We need an electric transfer cart that runs on rails and takes steel stock from one bay to the next. We're a young company, and three stockholders have agreed to run the first carts in their halls this season, so nothing should hold up cart number one for months. After that, plan on 60 a year.

It carries 5,000 kg over 25 m of track, in bundles up to 3 m by 2 m on skids or feet, and sometimes with all the weight on one 400 x 400 mm base. Crane drivers don't centre loads: allow 250 mm off along the track and 100 mm across. The track is there already: 1,435 mm between the heads of 18 kg/m rail, head 40 mm wide and standing 50 mm above the concrete. It's level to 5 mm per metre, with grit and scale lying on it. Keep everything under the cart, bar the wheels, 50 mm off the floor. The gates let through 2.7 m, the parking bay takes 4 m, and the deck can be at most 550 mm above the rail. The hall crane lifts 4 t, and the empty cart has to go in with it.

Someone walks beside it, or drives it from across the bay, so I want 20 to 30 m/min and a laden stop within half a metre. It must also stop for anything in its way, at the ends of the track and when power fails. There's a 380 V three-phase socket at the end of the track, good for 1.8 kW of installed power. The halls work round the clock, so there's no idle shift. Electrics to IEC 60204-1, please. A fitter must be able to get at the control gear while the cart stands loaded on its track.

The designer's answer:

**1. What one wheel has to carry**

I allow 3,500 kg for the cart. With the load off centre as the brief allows, and all four wheels bearing, the worst one carries 8.6 + 12.3 x 1.2 x 1.14 = 25.4 kN. I design for 26 kN, plus 30% of that (7.8 kN) sideways from the flange. For grit and slope I take 2.5% of the laden weight as resistance: 0.025 x 83.4 = 2.1 kN.

**2. Power without a charging shift**

At 1.8 kW, a 24-hour day at 40% duty needs about 17 kWh. That is some 600 kg of lead battery, and no shift is free to charge it. Live conductor rails would lie among scale and feet. A trailing cable on a spring-free, motor-driven reel avoids both, and 25 m is short enough for a simple drum.

**3. A bearing under each girder web**

- Overhung wheels outside a single beam would put 26 kN x 110 mm = 2.9 kN m into each axle before any side force. A wheel between two bearings 220 mm apart sees half of that.
- So each side of the frame is a welded box girder, with 15 mm webs 220 mm apart between centres. The wheel runs up between them, and each bearing sits under a web.
- With the side force, one bearing takes 13 + 7.8 x 150/220 = 18.3 kN. The 65 mm wheel seat, less its keyway, sees 18.3 x 110 / 23.7 = 85 MPa. The axles are 42CrMo4; quenched and tempered, it stands about 400 / 3 = 130 MPa when turning, with press fit and keyway.
- The wheels have a 300 mm tread.
- Bending doesn't set the girder's depth. The load gives only 17.4 kN m / 2.0 million mm³, about 9 MPa. There is weight to save here later.

**4. Locating a wheel on a welded frame**

A 3.5 x 2.4 m frame is awkward to mill after welding, and the back pad stands 22 mm from the tongue's end, which leaves no room for a spindle. So the pads are milled first and welded in last, on a gauge.

Two tongues per wheel would have to match the axle's bearing distance to 0.5 mm, the play of tongues and bearings together, and welding won't hold that. Only the inner box gets a tongue. The outer box is bolted where the axle puts it, with M16 bolts in 20 mm holes. Shim packs of 0 to 4 mm above and behind each box level and square the wheel.

**5. A deck for one small, heavy base**

The deck is 3,500 x 2,400 x 12 mm. Cross members at 494 mm and ribs 460 mm apart support it between the girders.

- Plate, with 5 t on 400 x 400 mm: 0.33 x 0.31 x 460² / 12² = about 150 MPa. S235 yields at 235.
- 160 x 80 x 12 channel, same load at mid-span: 12.9 kN m / 163,000 mm³ = 79 MPa.

**6. One driven axle, in three lengths**

A single through axle would need four bearings in line on a welded frame. I use two short wheel axles and a 50 mm cross shaft, joined by crowned gear couplings. A hollow-shaft reducer sits on the cross shaft.

| | Needed | Given |
|---|---|---|
| Speed | 20 to 30 m/min | 1,400 / 53.15 x 0.3π = 24.8 |
| Force at the rail | 2.1 kN | 462 N m / 0.15 m = 3.1 kN |
| Coupling, at start | 1,017 N m if one wheel takes it all | 2,000 N m |
| Coupling key, same case | – | 1,017 / 0.025 / (76 x 3.5) = 153 MPa |

The motor is 1.5 kW. One of 1.1 kW would give 2.3 kN and leave hardly any margin; 2.2 kW exceeds the supply limit. It starts direct on line with up to 6.8 kN at the rail. The empty cart's driven axle grips with about 17.2 x 0.2 = 3.4 kN, so it may slip briefly. I accept that and leave out an inverter.

**7. A clear lane for the cable**

Drum and guide stand in one lane, 340 mm left of centre, beside motor and control box.

- The drum holds 27.5 m in five layers, so over three turns remain after 25 m.
- It is 106 mm wide and 1,234 mm from the first guide roller. The fleet angle is atan(45 / 1,234) = 2.1°, so no level-winder is fitted.
- A slipping magnetic coupling pulls with 15 N m: 86 N on a full drum, 122 N on an empty one. The drive can turn at 35 rpm; the empty drum needs 32.
- Two acetal rollers bend the cable to a radius of 7.5 diameters, with 307 mm of straight cable between opposite bends.

**8. Control gear that comes out from under the load**

A lid in the deck would lie under the stock. The box hangs in a cradle at the front end instead. With two bolts out, it draws forward 430 mm on runners, which brings the rear lid screws 12 mm outside the deck's edge. Its twelve cables roll in loops in a tray and stay plugged in. An O-ring squeezed by 23% seals the lid.

**9. Ways to stop**

The motor's spring brake closes when power fails. Its 10 N m makes 3.5 kN at the rail; down the slope, 3.1 kN stops 8,500 kg from 0.41 m/s in about 0.23 m once the brake has closed. The stop button and the pendant's stop key open the main contactor; in radio mode, so do the handset's stop key and loss of the signal. Limit switches and obstacle sensors each block only their own direction. Control runs at 36 V with its return earthed and all contacts on the live side, so a live wire that chafes through to the frame stops the cart.

**Making 60 a year**

- Frame and brackets: S235, mostly laser-cut, folded or sawn, then welded. The frame needs a gauge for the pads and a drill jig for the deck, but no patterns or dies.
- Wheels (cast 42CrMo4), bearing boxes and covers (ductile iron): sand-cast, with stock on machined faces and draft elsewhere. The first carts can't wait for their patterns, so those get wheels turned from 42CrMo4 round bar, and boxes and covers machined from steel, all to the castings' finished sizes; only the boxes' drafted sides are milled straight. That costs more per cart, but the patterns can be made meanwhile. The wheel's web has eight holes to clamp it for milling.
- Axles: turned, seats ground. Cross shaft: ground bar with milled key seats.
- Bought: geared brake motor, couplings, reel drive with slip rings, bearings, switchgear, radio, sensors.

**Assembly and service**

1. Weld the girders. Weld cross members and ribs into a grid, set the girders against its sides, then add outriggers, end plates and deck, and last the cradle and the brackets below.
2. Straighten the frame, weld in the pads, tap the upper ones, and paint.
3. Build four wheel units on the bench. Bolt each up from below, inner box first.
4. Lift in the drive, shim it in line, bolt the couplings, fit the guards.
5. Fit reel and guide rollers.
6. Tie the cables to their shelf, slide in the wired box, bolt it down and plug them in. Then fit sensors, beacon and switches.

Couplings are reached by drawing their guards apart along the track. A wheel change needs the cart craned up.

**Check against the brief**

- Payload 5,000 kg: to be tested. Deck, cross members, girders and axles hold by calculation with four wheels bearing; wheel seats, welds and a twisted track, on which the stiff frame may rest on three wheels, are still open. One wheel may then take 17.2 + 24.5 x 1.14 = 45 kN, and its axle 85 x 45 / 26 = 147 MPa, over the 130 it stands. Before release the axles must be made thicker, about 70 mm in the wheel, and seats and welds calculated for 45 kN.
- Track 1,435 mm: met, 4.5 mm of play at each flange.
- Travel 25 m: met, with 27.5 m of cable.
- Bundle 3 x 2 m: met, deck 3.5 x 2.4 m; off centre, 1.5 + 0.25 m just reaches its end.
- Gate 2.7 m, parking 4 m: met, 2.4 and 3.5 m.
- Deck height 550 mm: met, 480 mm over the rail.
- Crane 4 t: met at the 3,500 kg allowed for; the first cart has to be weighed. The deck has seats for four M20 hoist rings of 2.5 t each; if only two pull, at 45°, each sees 2.5 t, so slings may be no flatter.
- 50 mm off the floor: met, 62 mm at the cradle's front bar. That bar is only 12 mm above the rail heads, so this cart can't run on flush rails.
- Speed: met, 24.8 m/min.
- Stop within 0.5 m: 0.23 m calculated, plus the brake's closing time; to be tested on dirty rails.
- Stops for obstacles: not met yet, and the weakest point. The two sensors at each end look out 565 mm either side of centre and about 350 mm over the rail, so a narrow object between them, or in front of the outer 600 mm on either side, may be missed, and so may a person lying on the track. A safety laser scanner that covers the full 2.4 m, low enough to see that person, must replace each pair; its place, its two-channel stop, its reach beyond the measured stopping distance and the load on the 24 V supply have to be worked out.
- Track ends and power failure: provided for, to be tested. The strikers on the track aren't in the model yet; they must keep the switch lever tipped over the whole stopping distance.
- Installed power 1.8 kW: met, counted as the motors' rated output, 1.5 + 0.18 = 1.68 kW. Their losses, the brake coil and the controls draw more on top, so the socket's fuse has to be checked at the first site.

- Access under load: met, rear lid screws 12 mm outside the deck's edge.
- IEC 60204-1: not met yet. The box's buttons sit 193 mm above the floor and its switchgear under 250; the standard asks for 600 and 400. Both must be mounted higher before release; the rest is designed to the standard, to be tested.
- Cart number one this season: not shown; delivery times of scanners, reel drive and geared motor have to be asked.

The model that follows shows the cast wheels, boxes and covers. It doesn't have the scanners, the thicker axles or the higher controls yet, and they hold up its release.

design.py (build123d, millimetres) builds the pieces and their assembly, and ends with product, the parts list, where each made piece names the folder of its shop programs. Its other words: bodies: what moves as one, the first standing still; joins: how the copies of a body hold; joints: a tree, each at 0 in the pose drawn; couples: gears, screws, belts and cables; rolls: how it runs on the floor; cables: drawn only; order: each copy with the way it comes from, and how far; show: about six seconds of the product at work; along: threaded on before the wire is fixed; carries: the load of its use; yearly: how many are made in a year; spec: the ratings, loads, sizes and flows of such a product; drives: what moves each axis; tools: tool points with their payload; unit: two parts of one bought reducer or screw. Part 1 of 4:

FILE: design.py
"""Cable-reel rail transfer cart. x runs across the track, y along it, z up; the control box faces -y."""

import math

from build123d import *


# ---------------------------------------------------------------- track and deck
GAUGE = 1435  # between the heads of 18 kg/m rails
WHEELBASE = 2500
TREAD_D, FLANGE_D = 300, 340
AXLE_Z = FLANGE_D / 2  # off its rails the cart stands on its flanges
AXLE_Y = WHEELBASE / 2
DECK_W, DECK_L, DECK_TOP = 2400, 3500, 500
PLATE, HEAVY, THICK, LIGHT = 12, 15, 20, 8  # plate thicknesses
UNDER = DECK_TOP - PLATE
PAYLOAD_KG = 5000  # on skids, on four feet, or on 400 x 400 at the least

# ---------------------------------------------------------------- wheel and axle
WHEEL_W, HUB_W, HUB_D, WHEEL_WEB = 100, 110, 110, 30  # hub and web
FLANGE_ROOT, FLANGE_TIP, FLANGE_FILLET, FLANGE_PLAY = 18, 12, 5, 4.5
RIM_BORE, RECESS_DRAFT, RECESS_FILLET, WHEEL_EDGE = 248, 10, 10, 2
WHEEL_X = GAUGE / 2 - FLANGE_PLAY - FLANGE_ROOT + WHEEL_W / 2
WEB_HOLES, WEB_HOLE_PCD = 8, 190  # they hold the casting on the mill
WHEEL_BORE, WHEEL_GRIP = 65, 0.08  # H6/t6
BEARING_BORE, BEARING_D, BEARING_W, BEARING_GRIP = 60, 130, 31, 0.02  # spherical roller bearing 21312
BOX_OFFSET = 110  # wheel's middle to each bearing and girder web
BEARING_IN, BEARING_OUT = BOX_OFFSET - BEARING_W / 2, BOX_OFFSET + BEARING_W / 2
COLLAR_D, SLEEVE_L, SLEEVE_PLAY = 75, BEARING_IN - HUB_W / 2, 0.06
CLIP_GROOVE_D, CLIP_GROOVE_W, AXLE_END = 57, 2.15, 134  # groove for DIN 471 60 x 2
RELIEF_W, RELIEF_DEEP, LEAD_IN, CENTRE_DEEP = 3, 0.4, 1, 4.5
SHAFT_D, SHAFT_PLAY, HUB_GRIP = 50, 0.02, 0.03  # cross shaft and coupling seats h6, coupling hubs P7
WHEEL_KEY, SHAFT_KEY, LONG_KEY = (18, 11, 90), (14, 9, 90), (14, 9, 140)
KEY_SUNK, KEY_RISE = {18: 7, 14: 5.5}, {18: 4.4, 14: 3.8}  # DIN 6885 depths in shaft and hub

# ---------------------------------------------------------------- angle bearing box and covers
BOX_W, BOX_R, BOX_FACE, BOX_TOE, BOX_FOOT = 80, 90, 100, 150, 25
BOX_STOCK, BOX_DRAFT, BOX_CORNER, BOX_FILLET = 3, 1, 30, 10
FOOT_BOLT_AT, HEEL_BOLT_AT, BOLT_SPREAD = -124, -68, 23
HEEL_THREAD, HEEL_DRILL, NIPPLE_THREAD = 29, 36, 10
CLAMP_HOLES, CLAMP_SINK_D, CLAMP_SINK = [(78, 78), (-84, 80), (86, -42)], 14, 10  # they hold the casting on the mill
PAD_SHIM, FLOAT_HOLE = 2, 20  # shim packs of 0 to 4 above and behind each box level and square its wheel; the M16 bolts float as far
TONGUE_W, TONGUE_H, TONGUE_PLAY = 16, 4 + PAD_SHIM, 0.2  # one tongue locates each wheel, at its inner box
COVER_D, COVER_T, COVER_PCD, COVER_ROOM, COVER_PLAY = 176, 10, 152, 116, 0.1
COVER_THREAD, COVER_DRILL, COVER_DRAFT = 18, 23, 3
RING_PLAY = 0.15  # at each spigot, so that the covers seat and the two bearings of an axle find their distance
SPIGOT_L = (BOX_W - BEARING_W) / 2 - RING_PLAY
SEAL_D, SEAL_W, SEAL_LIP, SEAL_GAP, SEAL_GRIP = 100, 10, 4, 1, 0.3
CLEAR = {4: 4.5, 5: 5.5, 6: 6.6, 8: 9, 12: 13.5, 16: 17.5}  # clearance holes
PITCH = {4: 0.7, 5: 0.8, 6: 1, 8: 1.25, 10: 1.5, 12: 1.75, 16: 2, 20: 2.5}
SPRING_WASHER = {8: (12.7, 2), 12: (18, 2.5), 16: (24.4, 3.5)}  # DIN 7980: outside and thickness
PLAIN_WASHER = {12: (30, 6), 16: (30, 3)}  # DIN 7349 and ISO 7089

# ---------------------------------------------------------------- frame
BAY = 494  # pitch of the cross members
CROSS_Y = [BAY * (k + 0.5) for k in range(3)]
END_Y = BAY * 3.5  # back of the end plates
SIDE_X, SIDE_H, SIDE_L = 1180, 120, 3492  # inside of the side plates, their depth and length
TIP_Z, LOBE_Z, RELIEF_Z = 380, 230, 320  # lower edge of the end plate
LOBE_OUT, LOBE_IN, RELIEF_X = 900, 610, 460
SENSOR_X, SENSOR_Z, SENSOR_W, SENSOR_H, SLOT_PLAY = 565, 356, 40, 94, 1
GIRDER_W, GIRDER_Z = 320, 135  # bottom flange and its underside
GIRDER_IN, GIRDER_OUT = WHEEL_X - BOX_OFFSET - HEAVY / 2, WHEEL_X + BOX_OFFSET + HEAVY / 2
GIRDER_ROOM, GIRDER_FLOOR = 2 * BOX_OFFSET - HEAVY, GIRDER_Z + THICK
SNIPE, MANHOLE_D = 20, 90
LASHING_D, LASHING_AT, LOBE_CORNER = 50, (1125, 325), (255, 60)  # lashing eye below the side plate; height and radius of its lobe
LIFT_BLOCK, LIFT_BLOCK_H, LIFT_THREAD = 60, 48, 20  # seats for four M20 swivel hoist rings, 2.5 t each, with a base of 45 and a stud of 30
LIFT_HOLE_D, LIFT_PLAY, DECK_SCREW_L = 50, 0.5, 20  # each block's spigot comes up flush with the deck; a headless screw shuts its thread
LIFT_AT = (GIRDER_OUT + LIFT_BLOCK / 2, CROSS_Y[1] + (PLATE + THICK + LIFT_BLOCK) / 2)
TOP_PAD_T, BACK_PAD_T, PAD_END, BACK_PAD_LOW = 23, 18, 80, 100
SEAT_UP, SEAT_BACK = BOX_FACE + PAD_SHIM + TOP_PAD_T, BOX_FACE + PAD_SHIM + BACK_PAD_T  # inside of the wheel seat, from the axle
SEAT_R, SEAT_LOW, NOSE_AT, NOSE_ANGLE = 30, 120, -230, 10
NOSE_END = AXLE_Y - END_Y
WHEEL_SLOT_W, WHEEL_SLOT_AT, WHEEL_NOTCH = 120, -140, 50
GIRDER_HALF = AXLE_Y - SEAT_BACK - HEAVY
TOE_L, TOE_H = 110, GIRDER_Z - AXLE_Z + SEAT_LOW
TOE_RELIEF, TOE_WELD = 20, 30  # the gusset meets the seat only below the heel bolts, so that no bead lies under their washers
CHANNEL_H, CHANNEL_W = 160, 80
CHANNEL_Z = UNDER - CHANNEL_H / 2
RIB_X, RIB_PLAY, MIDDLE_RIB_H = 230, 0.5, 100
CONDUIT_X, CONDUIT_D, CONDUIT_WALL, BUSH_GRIP = 470, 48.3, 4, 0.8
CONDUIT_HOLE = 54  # room for tube of 48.8 with 2 of bow, in webs that stand 3 out of line
CONDUIT_Z = CHANNEL_Z - (CONDUIT_HOLE - CONDUIT_D) / 2  # the tubes lie in the bottom of their holes and are welded there
CONDUIT_FROM, FRONT_CONDUIT_L, REAR_CONDUIT_L = 200, 700, 1150
POCKET_L, POCKET_W, POCKET_H, POCKET_Z, DRAIN_D = 400, 200, 90, 180, 20
PORT_D, PORT_Z = 20, 270  # M20 x 1.5 in each web: glands for the pendant's lead on the right and the receiver's on the left
RECEIVER_Y, RECEIVER_LUGS = 140, 116  # on the outside of the left girder, where its aerial stands free

# ---------------------------------------------------------------- cradle, post and brackets
ANGLE, ANGLE_T = 40, 5
CRADLE_X, CRADLE_Z, CRADLE_L = 265, 72, 414  # inside of the uprights, underside of the rails
SKIRT_TOP, SKIRT_TIP = 220, 182  # half lengths of the front bar's hanging leg; it ends 12 over the rail heads, so these must stand 40 or more over the floor
BAR_DEEP = 70  # its top leg reaches in under the box
POST_X, POST_Z = 617, 55
SWITCH_SCREW_Z = (105, 145)
LAMP_X, LAMP_Y, LAMP_Z, LAMP_SCREWS = 372, -1665, 425, 96  # seat and screws
SHELF_W, SHELF_L = 124, 126
TAB_L, TAB_H, TAB_SCREW_AT, TAB_SCREWS = 50, 72, 32, 44

# ---------------------------------------------------------------- control box
CASE_Y = -END_Y + CRADLE_L / 2
CASE_W, CASE_L, CASE_H, CASE_T = 452, 358, 145, 4
CASE_RELIEF, CASE_GAP = 4, 0.3  # the corner welds fill gap and relief; their beads aren't drawn
FOOT_W, FOOT_X, FOOT_Y = 45, 251, 205
FOOT_BOLT = (240, 182)  # two bolts go down through the runners' toes into the cradle, where a ratchet reaches them from the front
DRAW = 430
STOP_Y = CRADLE_L / 2 + DRAW + 5  # there the heads of two screws in the runners meet the rails' ends
KEEPER_W, KEEPER_L, KEEPER_PLAY = 28, 40, 1  # they hold the runners' tails down
CASE_Z = CRADLE_Z + ANGLE_T + LIGHT
RIM_W, RIM_L, LID_PITCH = 504, 410, 95
CORD_D, GROOVE_W, GROOVE_DEEP, GROOVE_R = 3, 4, 2.3, 15  # the lid seats on metal and squeezes its O-ring 23%
RIM_Z = CASE_Z + CASE_H
LID_Z = RIM_Z + PLATE
CAP_W, CAP_L, CAP_H, RIM_LAND = 442, 348, 30, 4
LID_BOLTS = [(i * LID_PITCH / 2, j * LID_PITCH) for i in range(-5, 6, 2) for j in range(-2, 3) if abs(i) == 5 or abs(j) == 2]
CONTROL_X, CONTROL_PITCH, CONTROL_Z, CONTROL_HOLE = -32, 90, 163, 22.5  # IEC 60947-5-1 panel hole
CONTROLS = [CONTROL_X + k * CONTROL_PITCH for k in (-1, 0, 1)]
LEGEND_W, LEGEND_TOP, LEGEND_T = 34, 36, 1
SOCKET_Z, SOCKET_PLAY, SOCKET_WALL, SOCKET_FLOOR, SOCKET_NOSE = 135, 0.5, 2.5, 8, 20
PLUG_L, PLUG_RING, RING_GAP = 65, 3.5, 8
# Connectors in the box's back, from left to right: M25 for supply and motors alone, M20 for 36 and 24 V
SOCKETS = {"travel motor": 25, "receiver": 20, "rear left sensor": 20, "rear limit": 20, "front left sensor": 20, "beacon": 20, "front right sensor": 20,
           "front limit": 20, "pendant": 20, "rear right sensor": 20, "reel motor": 25, "supply": 25}
SOCKET_ROOMS = [size + 2 * PLUG_RING + RING_GAP for size in SOCKETS.values()]
SOCKET_X = {name: sum(SOCKET_ROOMS[:k]) + (SOCKET_ROOMS[k] - sum(SOCKET_ROOMS)) / 2 for k, name in enumerate(SOCKETS)}
POLES = {**dict.fromkeys(SOCKETS, 7), "reel motor": 4, "supply": 4}
POLE_SIZE, POLE_L = {20: (4, 1.5), 25: (6, 2.5)}, 7  # radius of the contacts' circle and their diameter; their length
# Each pair has a wide master key, and a narrow one at an angle that no other pair of its size has: a plug enters its own socket only
MASTER_KEY, CODE_KEY, KEY_H, KEY_PLAY = 3.5, 1.2, 1.5, 0.2
CODED = {size: [name for name in SOCKETS if SOCKETS[name] == size] for size in (20, 25)}
CODE_ANGLE = {name: 360 * k / (len(names) + 1) for names in CODED.values() for k, name in enumerate(names, 1)}
BOSS_D, BOSS_H = 20, 14
PANEL_W, PANEL_L, PANEL_T, PANEL_Y, PANEL_SCREWS = 430, 256, 4, CASE_Y + 10, (400, 228)
PANEL_Z = CASE_Z + CASE_T + BOSS_H
DIN_L, DIN_H, DIN_SCREWS, DIN_Y = 410, 7.5, 320, (-72, 58)  # EN 60715 rails 35 x 7.5, from the panel's middle
DIN_Z = PANEL_Z + PANEL_T + DIN_H
EARTH_AT, LOCK_WASHER_T = (-180, CASE_Y - 148), 0.7
STRAP_Z = (180, 400)  # earth strap from the box's back to the cross member
COMMONS, COMMON_WAYS, TERMINAL_W = ("earth", "36 V return", "24 V", "0 V"), 4, 6  # bridged groups of the terminal strip
# Switchgear: width, depth, height over the rail, terminals a side
GEAR_SIZE = {"Breaker": (54, 80, 70, 3), "Contactor": (45, 76, 84, 6), "Overload relay": (45, 70, 80, 4), "Reel breaker": (54, 80, 76, 4),
             "Phase relay": (22.5, 78, 66, 3), "Fuse holder": (54, 78, 62, 3), "Transformer": (96, 84, 96, 2), "Sensor supply": (40, 84, 58, 2),
             "Brake rectifier": (36, 60, 40, 2), "Relay": (24, 76, 64, 2), "End clamp": (6, 46, 36, 0),
             "Terminal strip": (len(COMMONS) * COMMON_WAYS * TERMINAL_W, 46, 44, len(COMMONS) * COMMON_WAYS)}
# Each device's rail and place on it; 48 stay free between the rows for the wires' ends
GEAR_AT = {"Breaker-1": (1, 162), "Phase relay-1": (1, 119), "Reel breaker-1": (1, 76), "Contactor-1": (1, 22), "Contactor-2": (1, -28), "Contactor-3": (1, -78),
           "Overload relay-1": (1, -128), "Brake rectifier-1": (1, -173), "Transformer-1": (0, -136), "Fuse holder-1": (0, -50), "Sensor supply-1": (0, 4),
           "Relay-1": (0, 42), "Relay-2": (0, 72), "Terminal strip-1": (0, 140),
           **{f"End clamp-{n}": at for n, at in enumerate([(0, -85), (0, -187), (0, 191), (1, -194), (1, 192)], 1)}}

# ---------------------------------------------------------------- loom behind the box
# Every cable is tied to a shelf and rolls from there to its plug in a loop that lies in a tray.
CRADLE_BACK = CRADLE_L - END_Y
LOOP_TRAY_L, LOOP_TRAY_T, LOOP_TRAY_Z, LOOP_TRAY_TOP = 485, 3, 112, 360
LOOP_TRAY_HALF = RIB_X + PLATE / 2 + LOOP_TRAY_T  # its walls lap the deck ribs
LOOM_W, LOOM_L, LOOM_TOP, LOOM_TIE_AT = 920, 195, 298, 175
LOOP_Y = CRADLE_BACK + LOOP_TRAY_L - 30
TIE_W, TIE_T, TIE_WEB, TIE_SLOT = 4.8, 1.2, 15, (5, 8)
TIE_TAB_W, TIE_DROP = 40, 24

# ---------------------------------------------------------------- travel drive
COUPLING_L, COUPLING_D, COUPLING_FLANGE, COUPLING_PCD, COUPLING_NECK, COUPLING_GAP = 100, 144, 14, 122, 76, 5
COUPLING_SEAT = BEARING_OUT + SLEEVE_L  # from the wheel's middle
COUPLING_X = WHEEL_X - COUPLING_SEAT - COUPLING_L - COUPLING_GAP
CROSS_HALF = COUPLING_X - COUPLING_GAP
STAGES = [(2, 72, 17), (1.5, 64, 17), (1.25, 60, 18)]  # module, wheel and pinion, from the axle to the motor
STAGE_AT = [sum(m * (wheel + pinion) / 2 for m, wheel, pinion in STAGES[:k]) for k in range(4)]
STAGE_FACE = [(10, 50), (-24, 6), (-50, -28)]
RATIO = math.prod(wheel / pinion for _, wheel, pinion in STAGES)
MOTOR_RPM, MOTOR_WATTS, GEAR_EFFICIENCY = 1400, 1500, 0.85
AXLE_TORQUE = MOTOR_WATTS / (MOTOR_RPM * math.pi / 30) * RATIO * GEAR_EFFICIENCY
REDUCER_HALF, REDUCER_ROOM, REDUCER_HUB, REDUCER_FOOT, MOTOR_FACE = 75, 53, 83, 18, 127
BED_W, BED_L, BED_BOLTS = 250, 210, (196, 156)
BED_Z = UNDER - CHANNEL_H - THICK
BED_SHIM, BED_SHIM_W = 4, 35  # packs of 0 to 8 over the four feet, and M12 bolts in holes for M16, bring the cross shaft in line with the axles
GUARD_X, GUARD_L, GUARD_HALF, GUARD_T, GUARD_EAR, GUARD_SCREWS = 476, 194, 82, 3, 109, (198, 140)  # over each coupling
GUARD_HOLE, GUARD_GAP = COUPLING_NECK + 10, 2  # its two halves draw off along the track
GUARD_TOP = UNDER - CHANNEL_H - LIGHT - AXLE_Z
RUN = 0.04  # running play in bought units

# ---------------------------------------------------------------- cable reel
# Drum and guide stand in one lane between cradle, motor and guards, so that the cable runs out to either end under everything, 55 over the rails.
LANE_X = -340
CABLE_D, LEAD_D, WIRE_D = 15, 9, 2.5
CABLES = {**dict.fromkeys(SOCKETS, LEAD_D), "travel motor": CABLE_D, "supply": CABLE_D}
LAYERS, LAYER_RISE = (7, 6, 7, 6, 4), 13  # turns of each layer
DRUM_Y, DRUM_Z = -(CROSS_Y[0] + CHANNEL_W + CROSS_Y[1]) / 2, 270
CORE_D, CORE_T, DISC_D, RING_BORE = 230, 5, 400, 130
DRUM_W = LAYERS[0] * CABLE_D + 1  # so narrow that the fleet angle stays near 2 degrees and the cable lays itself
ENTRY_X, ENTRY_W, ENTRY_ANGLES, TRIM_T = -35, 22, (15, 75), 1.5
CLIP_R, CLIP_ANGLE, CLIP_REACH, CLIP_SQUEEZE = 76, -45, 15, 1
DRUM_FLANGE_D, DRUM_FLANGE_T, DRUM_PCD, DRUM_PILOT, DRUM_PILOT_L, CABLE_BORE = 104, 14, 80, 50, 6, 22  # the drum is overhung on the reel drive's shaft
HANGER_X = -RIB_X + PLATE / 2 + THICK  # its inner face, on which the reel drive sits
HANGER_R, HANGER_W, HANGER_TOP, HANGER_PILOT = 100, 260, 205, 110
HANGER_HOLES = [(y, z) for z in (100, 170) for y in (-90, 90)]
UNIT_FLANGE_D, UNIT_FLANGE_T, UNIT_PCD, REEL_DIP = 176, 10, 154, 15  # the motor dips under the cross member
REEL_RATIO, BEVEL_RATIO, REEL_SLIP = 40, 3, 15  # N m at the drum: 86 N on the cable with the drum full, 122 N with it empty
ROLLER_D, ROLLER_W, ROLLER_ROOT, ROLLER_GROOVE_R, ROLLER_PLAY = 250, 36, 15 * CABLE_D, 12, 0.3  # bend radius 7.5 diameters, DIN VDE 0298-3
GUIDE_Y, GUIDE_Z, GUIDE_ROOM = 895, 195, ROLLER_W + 2
GUIDE_SPAN = 390  # the cable runs straight for over 20 diameters between its opposite bends, DIN VDE 0298-3
OVER_ROLLER = (ROLLER_ROOT + CABLE_D) / 2 + 0.5
PIN_D, PIN_HEAD_D, PIN_HEAD_T, PIN_GROOVE_D, PIN_GROOVE_W, PIN_END = 16, 24, 5, 12, 1.35, 6  # groove for DIN 6799 12
CHEEK_EYE_R, CHEEK_GAP = 30, 40  # the gap lets the torch in behind the cross member
PIN_GRIP = GUIDE_ROOM + 2 * LIGHT + 1  # with end play for the welded cheeks
# Wound in, the cable's grip and its plug hang on two hooks behind the rear end plate.
PARK_ANGLE, BALL_D, BALL_SQUEEZE, GRIP_L, LANYARD_L, EYE_D, EYE_WIRE = 18, 50, 0.6, 180, 130, 30, 4
HOOK_L, HOOK_H, HOOK_BAR, HOOK_PRONG, HOOK_TIP = 62, 115, 15, 12, 45
PLUG_HOOK_X, PLUG_Y, TAIL_R = -437, END_Y - 39, 3.5 * CABLE_D

SIDES = (-1, 1)
UP = (Align.CENTER, Align.CENTER, Align.MIN)
CUT = Mode.SUBTRACT


# ================================================================ features
def tan(degrees):
    return math.tan(math.radians(degrees))


def polar(radius, degrees):
    return radius * math.cos(math.radians(degrees)), radius * math.sin(math.radians(degrees))


def outline(corners, plane=Plane.XY):
    """A closed sketch through corners (u, v), or (u, v, radius) where one is rounded."""
    with BuildSketch(plane) as sketch:
        Polygon(*[c[:2] for c in corners], align=None)
        for u, v, radius in [c for c in corners if len(c) == 3]:
            fillet(sketch.vertices().sort_by_distance((u, v, 0))[0], radius)
    return sketch.sketch


def both_halves(half):
    """The corners of a symmetric outline, from those of its right half."""
    return [*half, *[(-c[0], *c[1:]) for c in reversed(half)]]


def turned(profile, mode=Mode.ADD):
    """Revolves a profile of (radius, z) about Z."""
    revolve(outline(profile, Plane.XZ), Axis.Z, mode=mode)


def disc(d, z0, z1, mode=Mode.ADD):
    with Locations((0, 0, z0)):
        Cylinder(d / 2, z1 - z0, align=UP, mode=mode)


def block(x, y, z, mode=Mode.ADD):
    """A box between the bounds x, y and z; a single number is a size about the origin."""
    spans = [(-s / 2, s / 2) if isinstance(s, (int, float)) else sorted(s) for s in (x, y, z)]
    with Locations(tuple((a + b) / 2 for a, b in spans)):
        Box(*[b - a for a, b in spans], mode=mode)


def tapped(size, thread, drill):
    """A blind tapped hole that runs down from z = 0."""
    disc(size, -thread, 0, CUT)
    disc(size - PITCH[size], -drill, 0, CUT)


def centre_hole(z, way):
    """The 60 degree centre in a shaft's end at z, which faces along way."""
    turned([(0, z), (CENTRE_DEEP * tan(30), z), (0, z - way * CENTRE_DEEP)], CUT)


def key_seat(key, at, d):
    """The closed seat of a key in a shaft along Z, on its +X side."""
    width, _, length = key
    with BuildSketch(Plane.YZ.offset(d / 2 - KEY_SUNK[width])) as seat:
        with Locations((0, at)):
            SlotOverall(length, width, rotation=90)
    extrude(seat.sketch, amount=width, mode=CUT)


def keyed_bore(d, key, z0, z1):
    """A bore along Z with its keyway on the +X side."""
    disc(d, z0, z1, CUT)
    block((0, d / 2 + KEY_RISE[key[0]]), key[0], (z0, z1), CUT)


def hexagon(flats, z0, z1, mode=Mode.ADD):
    extrude(outline([polar(flats / math.sqrt(3), 60 * k) for k in range(6)], Plane.XY.offset(z0)), amount=z1 - z0, mode=mode)


def angle_section(plane=Plane.XY):
    return outline([(0, 0), (ANGLE, 0), (ANGLE, ANGLE_T), (ANGLE_T, ANGLE_T), (ANGLE_T, ANGLE), (0, ANGLE)], plane)


def folded_wall(reach, height, t, base, wall, plane):
    """A wall folded up at radius t from a floor on z = 0: base long in the bend, wall long above its relief."""
    extrude(outline([(0, 0), (reach, 0, 2 * t), (reach, height), (reach - t, height), (reach - t, t, t), (0, t)], plane), amount=base / 2, both=True)
    low = 2 * t + CASE_RELIEF
    extrude(outline([(reach - t, low), (reach, low), (reach, height), (reach - t, height)], plane), amount=wall / 2, both=True)


def tray(width, length, height, t):
    """Four folded walls round a floor; they meet corner to corner and are welded there."""
    for turn in (0, 180):
        folded_wall(width / 2, height, t, length - 4 * t, length - 2 * t - 2 * CASE_GAP, Plane.XZ.rotated((0, 0, turn)))
        folded_wall(length / 2, height, t, width - 4 * t, width - 2 * t - 2 * CASE_GAP, Plane.XZ.rotated((0, 0, turn + 90)))


def nose_z(v, above=0):
    """Height over the axle of the wheel seat's sloping nose; above: how far into the plate."""
    return SEAT_UP + (v - NOSE_AT) * tan(NOSE_ANGLE) + above / math.cos(math.radians(NOSE_ANGLE))


# ================================================================ frame
def make_deck_plate():
    with BuildPart() as piece:
        with BuildSketch():
            RectangleRounded(DECK_W, DECK_L, 3)
        extrude(amount=PLATE)
        with GridLocations(2 * LIFT_AT[0], 2 * LIFT_AT[1], 2, 2):
            Hole(LIFT_HOLE_D / 2)
    return piece.part


def make_end_plate():
    with BuildPart() as piece:
        extrude(outline(both_halves([(RELIEF_X, RELIEF_Z), (LOBE_IN, LOBE_Z), (LOBE_OUT, LOBE_Z), (SIDE_X, TIP_Z), (SIDE_X, UNDER)])), amount=PLATE)
        with Locations(*[(s * SENSOR_X, SENSOR_Z) for s in SIDES]):
            block(SENSOR_W + SLOT_PLAY, SENSOR_H + SLOT_PLAY, (0, PLATE), CUT)
    return piece.part


def make_side_plate():
    with BuildPart() as piece:
        block(SIDE_L, (UNDER - SIDE_H, UNDER), (0, PLATE))
    return piece.part


def make_girder_web():
    arch = AXLE_Z + SEAT_UP + HEAVY
    knee = AXLE_Y - NOSE_AT + HEAVY * tan(NOSE_ANGLE / 2)
    with BuildPart() as piece:
        extrude(outline(both_halves([(GIRDER_HALF, GIRDER_FLOOR), (GIRDER_HALF, arch, SEAT_R + HEAVY - 2), (knee, arch),
                                     (END_Y, AXLE_Z + nose_z(NOSE_END, HEAVY)), (END_Y, UNDER)])), amount=HEAVY / 2, both=True)
        with Locations((0, PORT_Z)):
            Hole(PORT_D / 2)
    return piece.part


def make_top_flange():
    with BuildPart() as piece:
        block(GIRDER_ROOM, 2 * END_Y, (0, THICK))
    return piece.part


def make_bottom_flange():
    with BuildPart() as piece:
        block(GIRDER_W, 2 * GIRDER_HALF, (0, THICK))
        with BuildSketch():
            with Locations(*[(0, s * GIRDER_HALF) for s in SIDES]):
                RectangleRounded(WHEEL_SLOT_W, 2 * WHEEL_NOTCH, 10)
        extrude(amount=THICK, mode=CUT)
    return piece.part


def make_diaphragm():
    half, top = GIRDER_ROOM / 2, UNDER - THICK
    with BuildPart() as piece:
        extrude(outline(both_halves([(half - SNIPE, GIRDER_FLOOR), (half, GIRDER_FLOOR + SNIPE), (half, top - SNIPE), (half - SNIPE, top)])), amount=PLATE / 2, both=True)
        with Locations((0, (GIRDER_FLOOR + top) / 2)):
            Hole(MANHOLE_D / 2)
    return piece.part


NOSE_L = (NOSE_AT - NOSE_END - HEAVY * math.sin(math.radians(NOSE_ANGLE))) / math.cos(math.radians(NOSE_ANGLE))
SEAT_BOLTS = [s * BOX_OFFSET + k * BOLT_SPREAD for s in SIDES for k in SIDES]


def make_wheel_seat():
    """The girder's underside round the wheel; X runs from the axle toward the cart's middle, Y up."""
    tip = Vector(NOSE_AT, SEAT_UP) - Vector(polar(NOSE_L, NOSE_ANGLE))
    back = tip + Vector(polar(HEAVY, 90 + NOSE_ANGLE))
    with BuildPart() as piece:
        extrude(outline([(SEAT_BACK, -SEAT_LOW), (SEAT_BACK + HEAVY, -SEAT_LOW), (SEAT_BACK + HEAVY, SEAT_UP + HEAVY, SEAT_R + HEAVY),
                         (NOSE_AT - HEAVY * tan(NOSE_ANGLE / 2), SEAT_UP + HEAVY, SEAT_R + HEAVY), (back.X, back.Y), (tip.X, tip.Y),
                         (NOSE_AT, SEAT_UP, SEAT_R), (SEAT_BACK, SEAT_UP, SEAT_R)]), amount=GIRDER_W / 2, both=True)
        half = WHEEL_SLOT_W / 2
        extrude(outline([(WHEEL_SLOT_AT, -half, 10), (FLANGE_D, -half), (FLANGE_D, half), (WHEEL_SLOT_AT, half, 10)], Plane.XZ), amount=AXLE_Z, both=True, mode=CUT)
        with Locations(*[Location((SEAT_BACK, HEEL_BOLT_AT, z), (0, 90, 0)) for z in SEAT_BOLTS]):
            disc(FLOAT_HOLE, 0, HEAVY, CUT)
        with Locations(*[Location((FOOT_BOLT_AT, SEAT_UP, z), (-90, 0, 0)) for z in SEAT_BOLTS]):
            disc(CLEAR[16], 0, HEAVY, CUT)
    return piece.part


def make_top_pad():
    with BuildPart() as piece:
        block((-BOX_TOE, PAD_END), BOX_W, (0, TOP_PAD_T))
        block((-BOX_TOE, PAD_END), TONGUE_W - TONGUE_PLAY, (TOP_PAD_T, TOP_PAD_T + TONGUE_H))
        chamfer(piece.edges().filter_by(Axis.X).group_by(Axis.Z)[-1], LEAD_IN)
        with Locations(*[(FOOT_BOLT_AT, s * BOLT_SPREAD) for s in SIDES]):
            Hole(16 / 2)
    return piece.part


def make_plain_pad():
    """Over each outer box. It has no tongue, so the box is bolted wherever its axle holds it."""
    with BuildPart() as piece:
        block((-BOX_TOE, PAD_END), BOX_W, (0, TOP_PAD_T))
        with Locations(*[(FOOT_BOLT_AT, s * BOLT_SPREAD) for s in SIDES]):
            Hole(16 / 2)
    return piece.part


def make_back_pad():
    with BuildPart() as piece:
        block((-BACK_PAD_LOW, PAD_END), BOX_W, (0, BACK_PAD_T))
        with Locations(*[(HEEL_BOLT_AT, s * BOLT_SPREAD) for s in SIDES]):
            Hole(FLOAT_HOLE / 2)
    return piece.part


def make_top_shim():
    """Its slot straddles the top pad's tongue. The leaves of the pack, 0.2 to 2 thick, are drawn as one"""
    with BuildPart() as piece:
        block((-BOX_TOE - 10, PAD_END), BOX_W, (0, PAD_SHIM))
        block((-BOX_TOE - 1, PAD_END), TONGUE_W + 1, (0, PAD_SHIM), CUT)
        with Locations(*[(FOOT_BOLT_AT, s * BOLT_SPREAD) for s in SIDES]):
            Hole(CLEAR[16] / 2)
    return piece.part


def make_back_shim():
    """The leaves of the pack are drawn as one"""
    with BuildPart() as piece:
        block((-BACK_PAD_LOW, PAD_END), BOX_W, (0, PAD_SHIM))
        with Locations(*[(HEEL_BOLT_AT, s * BOLT_SPREAD) for s in SIDES]):
            Hole(CLEAR[16] / 2)
    return piece.part


def make_toe_gusset():
    with BuildPart() as piece:
        extrude(outline([(0, TOE_WELD - TOE_H), (0, -TOE_H), (TOE_RELIEF, -TOE_H), (TOE_L, -10), (TOE_L, 0), (TOE_RELIEF, 0), (TOE_RELIEF, TOE_WELD - TOE_H, 15)]),
                amount=LIGHT / 2, both=True)
    return piece.part


def make_cross_member():
    half = CHANNEL_H / 2
    with BuildPart() as piece:
        extrude(outline(both_halves([(half, 0), (half, CHANNEL_W), (half - PLATE, CHANNEL_W), (half - PLATE, PLATE)])), amount=GIRDER_IN, both=True)
        with Locations(*[Location((0, 0, s * CONDUIT_X), (-90, 0, 0)) for s in SIDES]):
            disc(CONDUIT_HOLE, 0, PLATE, CUT)
    return piece.part


def make_deck_rib():
    half, inner, step = CHANNEL_H / 2, CHANNEL_H / 2 - PLATE - RIB_PLAY, CHANNEL_W + RIB_PLAY
    upper = [(BAY, half), (step, half), (step, inner), (PLATE + 10, inner), (PLATE, inner - 10)]
    with BuildPart() as piece:
        extrude(outline([*upper, *[(x, -y) for x, y in reversed(upper)]]), amount=PLATE / 2, both=True)
    return piece.part


def make_middle_rib():
    with BuildPart() as piece:
        block(BAY, (UNDER - MIDDLE_RIB_H, UNDER), PLATE)
    return piece.part


BEAM_THREADS = [(y - DRUM_Y - CROSS_Y[0], DRUM_Z + z - CHANNEL_Z) for y, z in HANGER_HOLES]


def make_reel_beam():
    """The deck rib that carries the reel's hanger."""
    with BuildPart() as piece:
        add(make_deck_rib())
        with Locations(*BEAM_THREADS):
            Hole(12 / 2)
    return piece.part


def outrigger_outline(floor, tip=(TIP_Z,)):
    toe = WHEEL_X + GIRDER_W / 2 - 8
    return outline([(GIRDER_OUT, floor + 15), (GIRDER_OUT + 15, floor), (toe, floor), (SIDE_X, *tip), (SIDE_X, UNDER), (GIRDER_OUT, UNDER)])


def make_outrigger():
    with BuildPart() as piece:
        extrude(outrigger_outline(GIRDER_FLOOR), amount=PLATE / 2, both=True)
    return piece.part


def make_lifting_outrigger():
    with BuildPart() as piece:
        extrude(outrigger_outline(GIRDER_FLOOR, LOBE_CORNER), amount=THICK / 2, both=True)
        with Locations(LASHING_AT):
            Hole(LASHING_D / 2)
    return piece.part


def make_lifting_block():
    """Its shoulder lies under the deck, in the corner of girder web and lifting outrigger; the thread runs right up to the face that the ring bears on."""
    with BuildPart() as piece:
        block(LIFT_BLOCK, LIFT_BLOCK, (-LIFT_BLOCK_H, 0))
        disc(LIFT_HOLE_D - LIFT_PLAY, 0, PLATE)
        chamfer(piece.edges().sort_by(Axis.Z)[-1], LEAD_IN / 2)
        Hole(LIFT_THREAD / 2)
    return piece.part


def make_wheel_outrigger():
    with BuildPart() as piece:
        extrude(outrigger_outline(AXLE_Z + SEAT_UP + HEAVY), amount=PLATE / 2, both=True)
    return piece.part


def conduit(length):
    with BuildPart() as piece:
        disc(CONDUIT_D, 0, length)
        Hole(CONDUIT_D / 2 - CONDUIT_WALL)
    return piece.part


def make_front_conduit():
    return conduit(FRONT_CONDUIT_L)


def make_rear_conduit():
    return conduit(REAR_CONDUIT_L)


def make_drive_bed():
    with BuildPart() as piece:
        with BuildSketch():
            RectangleRounded(BED_W, BED_L, 15)
        extrude(amount=THICK)
        with GridLocations(*BED_BOLTS, 2, 2):
            Hole(12 / 2)
    return piece.part


def make_guide_cheek():
    """Its top is welded to the deck, and its step under the cross member."""
    top, half, r = UNDER - GUIDE_Z, GUIDE_SPAN / 2 + CHEEK_EYE_R, CHEEK_EYE_R
    step, member = top - CHANNEL_H, CROSS_Y[1] - GUIDE_Y
    neck = member + CHANNEL_W + CHEEK_GAP
    with BuildPart() as piece:
        extrude(outline([(-half, r, r), (-half, -r, r), (half, -r, r), (half, top), (neck, top), (neck, step, r), (member, step)]), amount=LIGHT / 2, both=True)
        with GridLocations(GUIDE_SPAN, 0, 2, 1):
            Hole((PIN_D + ROLLER_PLAY) / 2)
    return piece.part


def make_parking_hook():
    """Its back, on x = 0, is welded to the end plate."""
    inside = HOOK_L - HOOK_PRONG
    with BuildPart() as piece:
        extrude(outline([(0, 0), (HOOK_L, 0, 10), (HOOK_L, HOOK_TIP, 4), (inside, HOOK_TIP, 4), (inside, HOOK_BAR, 4), (HOOK_BAR, HOOK_BAR, 4),
                         (HOOK_BAR, HOOK_H), (0, HOOK_H)]), amount=LIGHT / 2, both=True)
    return piece.part


def make_pendant_pocket():
    """Its floor on z = 0 and three folded walls; the open side, +Y, is welded to the girder."""
    t = ANGLE_T
    with BuildPart() as piece:
        tray(POCKET_L, 2 * POCKET_W, POCKET_H, t)
        split(bisect_by=Plane.XZ)
        with Locations((0, -POCKET_W / 2)):
            Hole(DRAIN_D / 2)
    return piece.part


# ================================================================ cradle, post and brackets
UPRIGHT_L = UNDER - CRADLE_Z + ANGLE_T


def make_right_upright():
    with BuildPart() as piece:
        extrude(angle_section(), amount=UPRIGHT_L)
        split(bisect_by=Plane((0, 0, 0), z_dir=(-1, 0, 1)))
    return piece.part


def make_left_upright():
    with BuildPart() as piece:
        add(make_right_upright())
        mirror(about=Plane((0, 0, 0), z_dir=(1, -1, 0)), mode=Mode.REPLACE)
    return piece.part


def make_cradle_rail():
    """Tapped at both ends, so that it serves either side."""
    with BuildPart() as piece:
        extrude(angle_section(), amount=CRADLE_L / 2, both=True)
        with Locations(*[Location((CRADLE_X - FOOT_BOLT[0], 0, s * FOOT_BOLT[1]), (-90, 0, 0)) for s in SIDES]):
            disc(8, 0, ANGLE_T, CUT)
    return piece.part


def make_cradle_bar():
    """Its top face on z = 0; the hanging leg, with clipped ends, on y = 0."""
    t = ANGLE_T
    with BuildPart() as piece:
        extrude(outline([(0, 0, 2 * t), (BAR_DEEP, 0), (BAR_DEEP, -t), (t, -t, t), (t, -ANGLE), (0, -ANGLE)], Plane.YZ), amount=SKIRT_TOP, both=True)
        block(2 * CRADLE_X, (2 * t, BAR_DEEP), (-t, 0))
        for s in SIDES:
            extrude(outline([(s * SKIRT_TOP, -2 * t), (s * SKIRT_TIP, -ANGLE), (s * SKIRT_TOP, -ANGLE)], Plane.XZ), amount=t, both=True, mode=CUT)
        with Locations(*[(s * FOOT_BOLT[0], CRADLE_L / 2 - FOOT_BOLT[1]) for s in SIDES]):
            Hole(8 / 2)
    return piece.part


CRADLE_TIE_L = 2 * (CRADLE_X - ANGLE)


def make_cradle_tie():
    """A flat between the rails' rear ends, level with their legs and welded from below."""
    with BuildPart() as piece:
        block(CRADLE_TIE_L, ANGLE, (0, ANGLE_T))
    return piece.part


def make_runner_keeper():
    """Its edge on x = 0 is welded to the rail's upright leg."""
    with BuildPart() as piece:
        extrude(outline([(0, -KEEPER_L / 2), (KEEPER_W, -KEEPER_L / 2, 5), (KEEPER_W, KEEPER_L / 2, 5), (0, KEEPER_L / 2)]), amount=LIGHT)
    return piece.part


LOOP_TRAY_H, LOOP_TRAY_STEP = LOOP_TRAY_TOP - LOOP_TRAY_Z, LOOM_TOP - ANGLE_T - LOOP_TRAY_Z
LOOP_TRAY_SEAT = LOOM_L + 10  # the low part of its walls, on which the shelf lies


def make_loop_tray():
    """Its underside on z = 0, its front edge on y = 0."""
    t, half = LOOP_TRAY_T, LOOP_TRAY_HALF
    with BuildPart() as piece:
        extrude(outline([(half, 0, 2 * t), (half, LOOP_TRAY_H), (half - t, LOOP_TRAY_H), (half - t, t, t),
                         (t - half, t, t), (t - half, LOOP_TRAY_H), (-half, LOOP_TRAY_H), (-half, 0, 2 * t)], Plane.XZ), amount=LOOP_TRAY_L, dir=(0, 1, 0))
        block(2 * half, (0, LOOP_TRAY_SEAT), (LOOP_TRAY_STEP, LOOP_TRAY_H), CUT)
    return piece.part


def tie_slots():
    """Two slots for a tie round a cable that runs along Y on z = 0."""
    with GridLocations(TIE_WEB + TIE_SLOT[0], 0, 2, 1):
        block(*TIE_SLOT, (-ANGLE_T, 0), CUT)


def make_loom_shelf():
    with BuildPart() as piece:
        extrude(outline(both_halves([(LOOM_W / 2, 0, 15), (LOOM_W / 2, LOOM_L, 15)]), Plane.XY.offset(-ANGLE_T)), amount=ANGLE_T, dir=(0, 0, 1))
        with Locations(*[(x, LOOM_TIE_AT) for x in SOCKET_X.values()]):
            tie_slots()
    return piece.part


def make_tie_tab():
    """Its edge toward +X is welded to the frame."""
    half = TIE_TAB_W / 2
    with BuildPart() as piece:
        extrude(outline([(TIE_DROP, -half), (TIE_DROP, half), (-half, half, 8), (-half, -half, 8)], Plane.XY.offset(-ANGLE_T)), amount=ANGLE_T, dir=(0, 0, 1))
        tie_slots()
    return piece.part


POST_L = AXLE_Z + nose_z(NOSE_END + ANGLE) - POST_Z


def make_switch_post():
    with BuildPart() as piece:
        extrude(angle_section(), amount=POST_L)
        split(bisect_by=Plane((0, 0, POST_L), z_dir=(-tan(NOSE_ANGLE), 0, -1)))
        with Locations(*[Location((ANGLE / 2, 0, z - POST_Z), (-90, 0, 0)) for z in SWITCH_SCREW_Z]):
            disc(CLEAR[5], 0, ANGLE_T, CUT)
    return piece.part


def make_beacon_shelf():
    front, half = -END_Y - LAMP_Y, SHELF_W / 2
    with BuildPart() as piece:
        extrude(outline(both_halves([(half, front), (half, front + SHELF_L, 10)])), amount=LIGHT)
        with GridLocations(LAMP_SCREWS, LAMP_SCREWS, 2, 2):
            Hole(6 / 2)
    return piece.part


def make_sensor_tab():
    with BuildPart() as piece:
        extrude(outline([(0, -TAB_H / 2), (TAB_L, -TAB_H / 2, 8), (TAB_L, TAB_H / 2, 8), (0, TAB_H / 2)]), amount=ANGLE_T / 2, both=True)
        with Locations(*[(TAB_SCREW_AT, s * TAB_SCREWS / 2) for s in SIDES]):
            Hole(CLEAR[5] / 2)
    return piece.part


# ================================================================ running gear
def wheel_recess(side, stock=0):
    """Corners of the cast recess in one face of the wheel, from rim to hub, carried on through any stock."""
    slope, floor = tan(RECESS_DRAFT), WHEEL_WEB / 2
    rim = lambda z: RIM_BORE / 2 + (z - WHEEL_W / 2) * slope
    hub = lambda z: HUB_D / 2 - (z - HUB_W / 2) * slope
    rim_z, hub_z = WHEEL_W / 2 + stock, HUB_W / 2 + stock
    return [(rim(rim_z), side * rim_z), (rim(floor), side * floor, RECESS_FILLET), (hub(floor), side * floor, RECESS_FILLET), (hub(hub_z), side * hub_z)]


def make_wheel():
    """Flange toward -Z."""
    face, tip, tread, bore, hub = WHEEL_W / 2, FLANGE_D / 2, TREAD_D / 2, WHEEL_BORE / 2, HUB_W / 2
    with BuildPart() as piece:
        turned([(tip - WHEEL_EDGE, -face), (tip, WHEEL_EDGE - face), (tip, FLANGE_TIP - face), (tread, FLANGE_ROOT - face, FLANGE_FILLET),
                (tread, face - WHEEL_EDGE), (tread - WHEEL_EDGE, face), *wheel_recess(1),
                (bore + LEAD_IN, hub), (bore, hub - LEAD_IN), (bore, LEAD_IN - hub), (bore + LEAD_IN, -hub), *reversed(wheel_recess(-1))])
        block((0, bore + KEY_RISE[WHEEL_KEY[0]]), WHEEL_KEY[0], HUB_W, CUT)
        with PolarLocations(WEB_HOLE_PCD / 2, WEB_HOLES):
            Hole(CLEAR[8] / 2)
    return piece.part


JOURNAL_D, WHEEL_SEAT_D, STUB_D = BEARING_BORE + BEARING_GRIP, WHEEL_BORE + WHEEL_GRIP, SHAFT_D - SHAFT_PLAY
# Ground seats from the collar outward: diameter, shoulder, free end
OUTER_SEATS = [(WHEEL_SEAT_D, -HUB_W / 2, HUB_W / 2 - 1), (JOURNAL_D, HUB_W / 2 - 1, AXLE_END)]
IDLE_SEATS = [(JOURNAL_D, -BEARING_IN, -AXLE_END)]
DRIVE_SEATS = [(JOURNAL_D, -BEARING_IN, 1 - COUPLING_SEAT), (STUB_D, 1 - COUPLING_SEAT, -COUPLING_SEAT - COUPLING_L)]


def seat_corners(d, shoulder, end):
    """A ground seat with the relief at its shoulder and the lead-in at its end."""
    way, r = math.copysign(1, end - shoulder), d / 2
    return [(r - RELIEF_DEEP, shoulder), (r - RELIEF_DEEP, shoulder + way * RELIEF_W), (r, shoulder + way * RELIEF_W), (r, end - way * LEAD_IN), (r - LEAD_IN, end)]


def axle(inner_seats, clip_sides):
    inner = [c for seat in inner_seats for c in seat_corners(*seat)]
    outer = [c for seat in OUTER_SEATS for c in seat_corners(*seat)]
    collar = [(COLLAR_D / 2 - LEAD_IN, -BEARING_IN), (COLLAR_D / 2, LEAD_IN - BEARING_IN), (COLLAR_D / 2, -HUB_W / 2)]
    with BuildPart() as piece:
        turned([(0, inner[-1][1]), *reversed(inner), *collar, *outer, (0, AXLE_END)])
        for s in clip_sides:
            near, far = s * BEARING_OUT, s * (BEARING_OUT + CLIP_GROOVE_W)
            turned([(CLIP_GROOVE_D / 2, near), (JOURNAL_D, near), (JOURNAL_D, far), (CLIP_GROOVE_D / 2, far)], CUT)
        key_seat(WHEEL_KEY, 0, WHEEL_BORE)
        centre_hole(AXLE_END, 1)
        centre_hole(inner[-1][1], -1)
    return piece.part


AXLE_KEY_AT = -COUPLING_SEAT - COUPLING_L / 2


def make_idle_axle():
    return axle(IDLE_SEATS, SIDES)


def make_drive_axle():
    with BuildPart() as piece:
        add(axle(DRIVE_SEATS, [1]))
        key_seat(SHAFT_KEY, AXLE_KEY_AT, SHAFT_D)
    return piece.part


def make_spacer_sleeve():
    with BuildPart() as piece:
        disc(COLLAR_D, 0, SLEEVE_L)
        Hole((BEARING_BORE + SLEEVE_PLAY) / 2)
        chamfer(piece.edges().filter_by(GeomType.CIRCLE), LEAD_IN)
    return piece.part


def bearing_box_casting():
    """The raw casting, parted on z = 0; X runs toward the cart's middle, Y up."""
    face, foot = BOX_FACE + BOX_STOCK, BOX_FACE - BOX_FOOT - BOX_STOCK
    with BuildPart() as casting:
        extrude(outline([(-BOX_R, -BOX_R, BOX_R), (face, -BOX_R, BOX_FILLET), (face, face, BOX_CORNER), (-BOX_TOE, face, BOX_FILLET / 2),
                         (-BOX_TOE, foot, BOX_FILLET / 2), (-BOX_R, foot, BOX_FILLET)]), amount=BOX_W / 2 + BOX_STOCK, taper=BOX_DRAFT)
        mirror(about=Plane.XY)
    return casting.part


FOOT_SEAT_AT = (-BOX_R - BOX_FILLET - 2, BOX_FACE - BOX_FOOT - BOX_FILLET)  # centre of the round end of the milled bolt seat

def make_bearing_box():
    half, r = BOX_W / 2, BEARING_D / 2
    with BuildPart() as piece:
        add(bearing_box_casting())
        block((-2 * BOX_TOE, BOX_FACE), (-2 * BOX_R, BOX_FACE), BOX_W, Mode.INTERSECT)
        turned([(0, -half), (r + LEAD_IN, -half), (r, LEAD_IN - half), (r, half - LEAD_IN), (r + LEAD_IN, half), (0, half)], CUT)
        with BuildSketch():
            SlotCenterPoint((-BOX_TOE, FOOT_SEAT_AT[1]), FOOT_SEAT_AT, 2 * BOX_FILLET)
        extrude(amount=half, both=True, mode=CUT)
        block(4 * BOX_TOE, (BOX_FACE - TONGUE_H - 1, BOX_FACE), TONGUE_W, CUT)
        with Locations(*[Location((FOOT_BOLT_AT, BOX_FACE, s * BOLT_SPREAD), (-90, 0, 0)) for s in SIDES]):
            disc(FLOAT_HOLE, -BOX_FOOT, 0, CUT)
        with Locations(*[Location((BOX_FACE, HEEL_BOLT_AT, s * BOLT_SPREAD), (0, 90, 0)) for s in SIDES]):
            tapped(16, HEEL_THREAD, HEEL_DRILL)
        with Locations(Plane.XY.offset(half), Plane.YX.offset(half)):
            with PolarLocations(COVER_PCD / 2, 4, 45):
                tapped(8, COVER_THREAD, COVER_DRILL)
        with Locations(*CLAMP_HOLES):
            Hole(CLEAR[8] / 2)
        with Locations(*[Pos(*at) * Rot(turn, 0, 0) * Pos(0, 0, half - CLAMP_SINK) for at in CLAMP_HOLES for turn in (0, 180)]):
            CounterSinkHole(CLEAR[8] / 2, CLAMP_SINK_D / 2, CLAMP_SINK, 118)
        with Locations(Location((-BOX_R, 0, 0), (0, -90, 0))):  # grease way, M8 x 1
            disc(8, -NIPPLE_THREAD, 1, CUT)
            disc(7, -BOX_R, 0, CUT)
    return piece.part


SPIGOT_D = BEARING_D - COVER_PLAY
SEAL_FLOOR = COVER_T - SEAL_LIP
SEAL_MOUTH = SEAL_FLOOR - SEAL_W - 2


def grease_room(floor):
    """The corner of a cover's cast hollow."""
    return COVER_ROOM / 2 - (SPIGOT_L + floor) * tan(COVER_DRAFT), floor, 3


def bearing_cover(inside):
    """The flange stands on z = 0; the spigot below it clamps the bearing's outer ring."""
    with BuildPart() as piece:
        turned([(COVER_ROOM / 2, -SPIGOT_L), (SPIGOT_D / 2 - LEAD_IN, -SPIGOT_L), (SPIGOT_D / 2, LEAD_IN - SPIGOT_L), (SPIGOT_D / 2, 0),
                (COVER_D / 2, 0), (COVER_D / 2, COVER_T - LEAD_IN), (COVER_D / 2 - LEAD_IN, COVER_T), *inside])
        with PolarLocations(COVER_PCD / 2, 4, 45):
            Hole(CLEAR[8] / 2)
    return piece.part


def make_seal_cover():
    throat = COLLAR_D / 2 + SEAL_GAP
    return bearing_cover([(throat, COVER_T), (throat, SEAL_FLOOR), (SEAL_D / 2, SEAL_FLOOR), (SEAL_D / 2, SEAL_MOUTH + LEAD_IN),
                          (SEAL_D / 2 + LEAD_IN, SEAL_MOUTH), grease_room(SEAL_MOUTH)])


def make_blind_cover():
    return bearing_cover([(0, COVER_T), (0, 0), grease_room(0)])


CROSS_KEYS = [(SHAFT_KEY, s * (CROSS_HALF - COUPLING_L / 2)) for s in SIDES] + [(LONG_KEY, RIB_X)]


def make_cross_shaft():
    with BuildPart() as piece:
        disc(STUB_D, -CROSS_HALF, CROSS_HALF)
        chamfer(piece.edges().filter_by(GeomType.CIRCLE), LEAD_IN)
        for key, at in CROSS_KEYS:
            key_seat(key, at, SHAFT_D)
    return piece.part


def make_guard_half():
    """About the axle: an ear under the roof, a side, and half of the floor."""
    t, top, outside = GUARD_T, GUARD_TOP, GUARD_HALF + GUARD_T
    with BuildPart() as piece:
        extrude(outline([(GUARD_GAP / 2, -outside), (outside, -outside, 2 * t), (outside, top - t, t), (GUARD_EAR, top - t), (GUARD_EAR, top),
                         (GUARD_HALF, top, 2 * t), (GUARD_HALF, -GUARD_HALF, t), (GUARD_GAP / 2, -GUARD_HALF)]), amount=GUARD_L / 2, both=True)
        with Locations(*[Location((GUARD_SCREWS[0] / 2, top, s * GUARD_SCREWS[1] / 2), (90, 0, 0)) for s in SIDES]):
            disc(CLEAR[6], 0, t, CUT)
    return piece.part


def make_guard_end():
    outside, top = GUARD_HALF + GUARD_T, GUARD_TOP - 2 * GUARD_T
    with BuildPart() as piece:
        extrude(outline([(GUARD_GAP / 2, -outside), (outside, -outside, 2 * GUARD_T), (outside, top, 3), (GUARD_GAP / 2, top)]), amount=GUARD_T)
        Hole(GUARD_HOLE / 2)
    return piece.part


def make_guard_roof():
    with BuildPart() as piece:
        with BuildSketch():
            RectangleRounded(2 * GUARD_EAR, GUARD_L + 4 * GUARD_T, 8)
        extrude(amount=LIGHT)
        with GridLocations(*GUARD_SCREWS, 2, 2):
            Hole(6 / 2)
    return piece.part


# ================================================================ cable reel
def entry_slot(r0, r1, grow=0, mode=Mode.ADD):
    """The cable's slot in the drum core between two radii, grown all round."""
    more, half = math.degrees(grow / (CORE_D / 2)), ENTRY_W / 2 + grow
    first, last = ENTRY_ANGLES[0] - more, ENTRY_ANGLES[1] + more
    corners = [(r0, ENTRY_X - half), (r1, ENTRY_X - half), (r1, ENTRY_X + half), (r0, ENTRY_X + half)]
    revolve(outline(corners, Plane.XZ.rotated((0, 0, first))), Axis.Z, last - first, mode=mode)


def make_drum_core():
    """Rolled, with its seam on -X; the cable enters through the slot."""
    with BuildPart() as piece:
        disc(CORE_D, -DRUM_W / 2, DRUM_W / 2)
        Hole(CORE_D / 2 - CORE_T)
        entry_slot(CORE_D / 3, CORE_D, mode=CUT)
    return piece.part


def make_drum_disc():
    """The side that is bolted to the reel drive's shaft."""
    with BuildPart() as piece:
        disc(DISC_D, 0, LIGHT)
        Hole((DRUM_PILOT + ROLLER_PLAY) / 2)
        with PolarLocations(DRUM_PCD / 2, 4, 45):
            Hole(CLEAR[8] / 2)
    return piece.part


def make_drum_ring():
    """The open side, through which the bolts, the gland and the cable's clip are reached."""
    with BuildPart() as piece:
        disc(DISC_D, -LIGHT, 0)
        Hole(RING_BORE / 2)
        with Locations(polar(CLIP_R, CLIP_ANGLE)):
            Hole(CLEAR[5] / 2)
    return piece.part


HANGER_THREADS = [polar(UNIT_PCD / 2, 45 - REEL_DIP + 90 * k) for k in range(4)]


def make_reel_hanger():
    with BuildPart() as piece:
        extrude(outline(both_halves([(HANGER_R, -HANGER_R, 60), (HANGER_W / 2, HANGER_TOP, 15)])), amount=THICK)
        Hole((HANGER_PILOT + 0.5) / 2)
        with Locations(*HANGER_THREADS):
            Hole(8 / 2)
        with Locations(*HANGER_HOLES):
            Hole(CLEAR[12] / 2)
    return piece.part


def make_guide_roller():
    with BuildPart() as piece:
        disc(ROLLER_D, -ROLLER_W / 2, ROLLER_W / 2)
        Hole((PIN_D + ROLLER_PLAY) / 2)
        chamfer(piece.edges().filter_by(GeomType.CIRCLE), LEAD_IN)
        Torus(ROLLER_ROOT / 2 + ROLLER_GROOVE_R, ROLLER_GROOVE_R, mode=CUT)
    return piece.part


def make_roller_pin():
    r, head, groove = PIN_D / 2, PIN_HEAD_D / 2, PIN_GROOVE_D / 2
    clip, end = PIN_GRIP + PIN_GROOVE_W, PIN_GRIP + PIN_END
    with BuildPart() as piece:
        turned([(0, -PIN_HEAD_T), (head - LEAD_IN, -PIN_HEAD_T), (head, LEAD_IN - PIN_HEAD_T), (head, 0), (r, 0), (r, PIN_GRIP), (groove, PIN_GRIP),
                (groove, clip), (r, clip), (r, end - LEAD_IN), (r - LEAD_IN, end), (0, end)])
        centre_hole(end, 1)
    return piece.part


# ================================================================ control box
def make_box_body():
    with BuildPart() as piece:
        tray(CASE_W, CASE_L, CASE_H, CASE_T)
        with Locations(*[Location((x, -CASE_L / 2, CONTROL_Z - CASE_Z), (-90, 0, 0)) for x in CONTROLS]):
            disc(CONTROL_HOLE, 0, CASE_T, CUT)
        for name, size in SOCKETS.items():
            with Locations(Location((SOCKET_X[name], CASE_L / 2, SOCKET_Z - CASE_Z), (90, 0, 0))):
                disc(size + SOCKET_PLAY, 0, CASE_T, CUT)
    return piece.part


def rim(wall_w, wall_l, hole_d):
    """A flange frame that lies on walls of these outside sizes, with the lid's bolt holes."""
    inside = 2 * (CASE_T + RIM_LAND)
    with BuildPart() as piece:
        with BuildSketch():
            RectangleRounded(RIM_W, RIM_L, 5)
            RectangleRounded(wall_w - inside, wall_l - inside, 6, mode=CUT)
        extrude(amount=PLATE)
        with Locations(*LID_BOLTS):
            Hole(hole_d / 2)
    return piece.part


def make_box_flange():
    with BuildPart() as piece:
        add(rim(CASE_W, CASE_L, 8))
        with BuildSketch(Plane.XY.offset(PLATE)):  # groove for the O-ring
            for s, mode in ((1, Mode.ADD), (-1, CUT)):
                RectangleRounded(CASE_W + s * GROOVE_W, CASE_L + s * GROOVE_W, GROOVE_R + s * GROOVE_W / 2, mode=mode)
        extrude(amount=-GROOVE_DEEP, mode=CUT)
    return piece.part


def make_lid_flange():
    return rim(CAP_W, CAP_L, CLEAR[8])


def make_lid_cap():
    with BuildPart() as piece:
        tray(CAP_W, CAP_L, CAP_H, CASE_T)
    return piece.part


def make_box_runner():
    """About its line of screws and the box's middle, with the outer edge toward +X."""
    x, tail = FOOT_X - FOOT_BOLT[0], STOP_Y + 15
    with BuildPart() as piece:
        extrude(outline([(x - FOOT_W, -FOOT_Y, 8), (x, -FOOT_Y, 8), (x, tail, 8), (x - FOOT_W, tail, 8)]), amount=LIGHT / 2, both=True)
        with Locations((0, -FOOT_BOLT[1])):
            Hole(CLEAR[8] / 2)
        with Locations((0, STOP_Y)):
            Hole(6 / 2)
    return piece.part


def make_weld_boss():
    with BuildPart() as piece:
        disc(BOSS_D, 0, BOSS_H)
        chamfer(piece.edges().sort_by(Axis.Z)[-1], LEAD_IN)
        Hole(6 / 2)
    return piece.part


DIN_HOLES = [(s * DIN_SCREWS / 2, y) for y in DIN_Y for s in SIDES]


def make_mounting_plate():
    with BuildPart() as piece:
        with BuildSketch():
            RectangleRounded(PANEL_W, PANEL_L, 5)
        extrude(amount=PANEL_T)
        with GridLocations(*PANEL_SCREWS, 2, 2):
            Hole(CLEAR[6] / 2)
        with Locations(*DIN_HOLES):
            Hole(4 / 2)
    return piece.part


# ================================================================ standard parts
def shank(d, length):
    turned([(0, 0), (d / 2, 0), (d / 2, 0.6 - length), (d / 2 - 0.6, -length), (0, -length)])
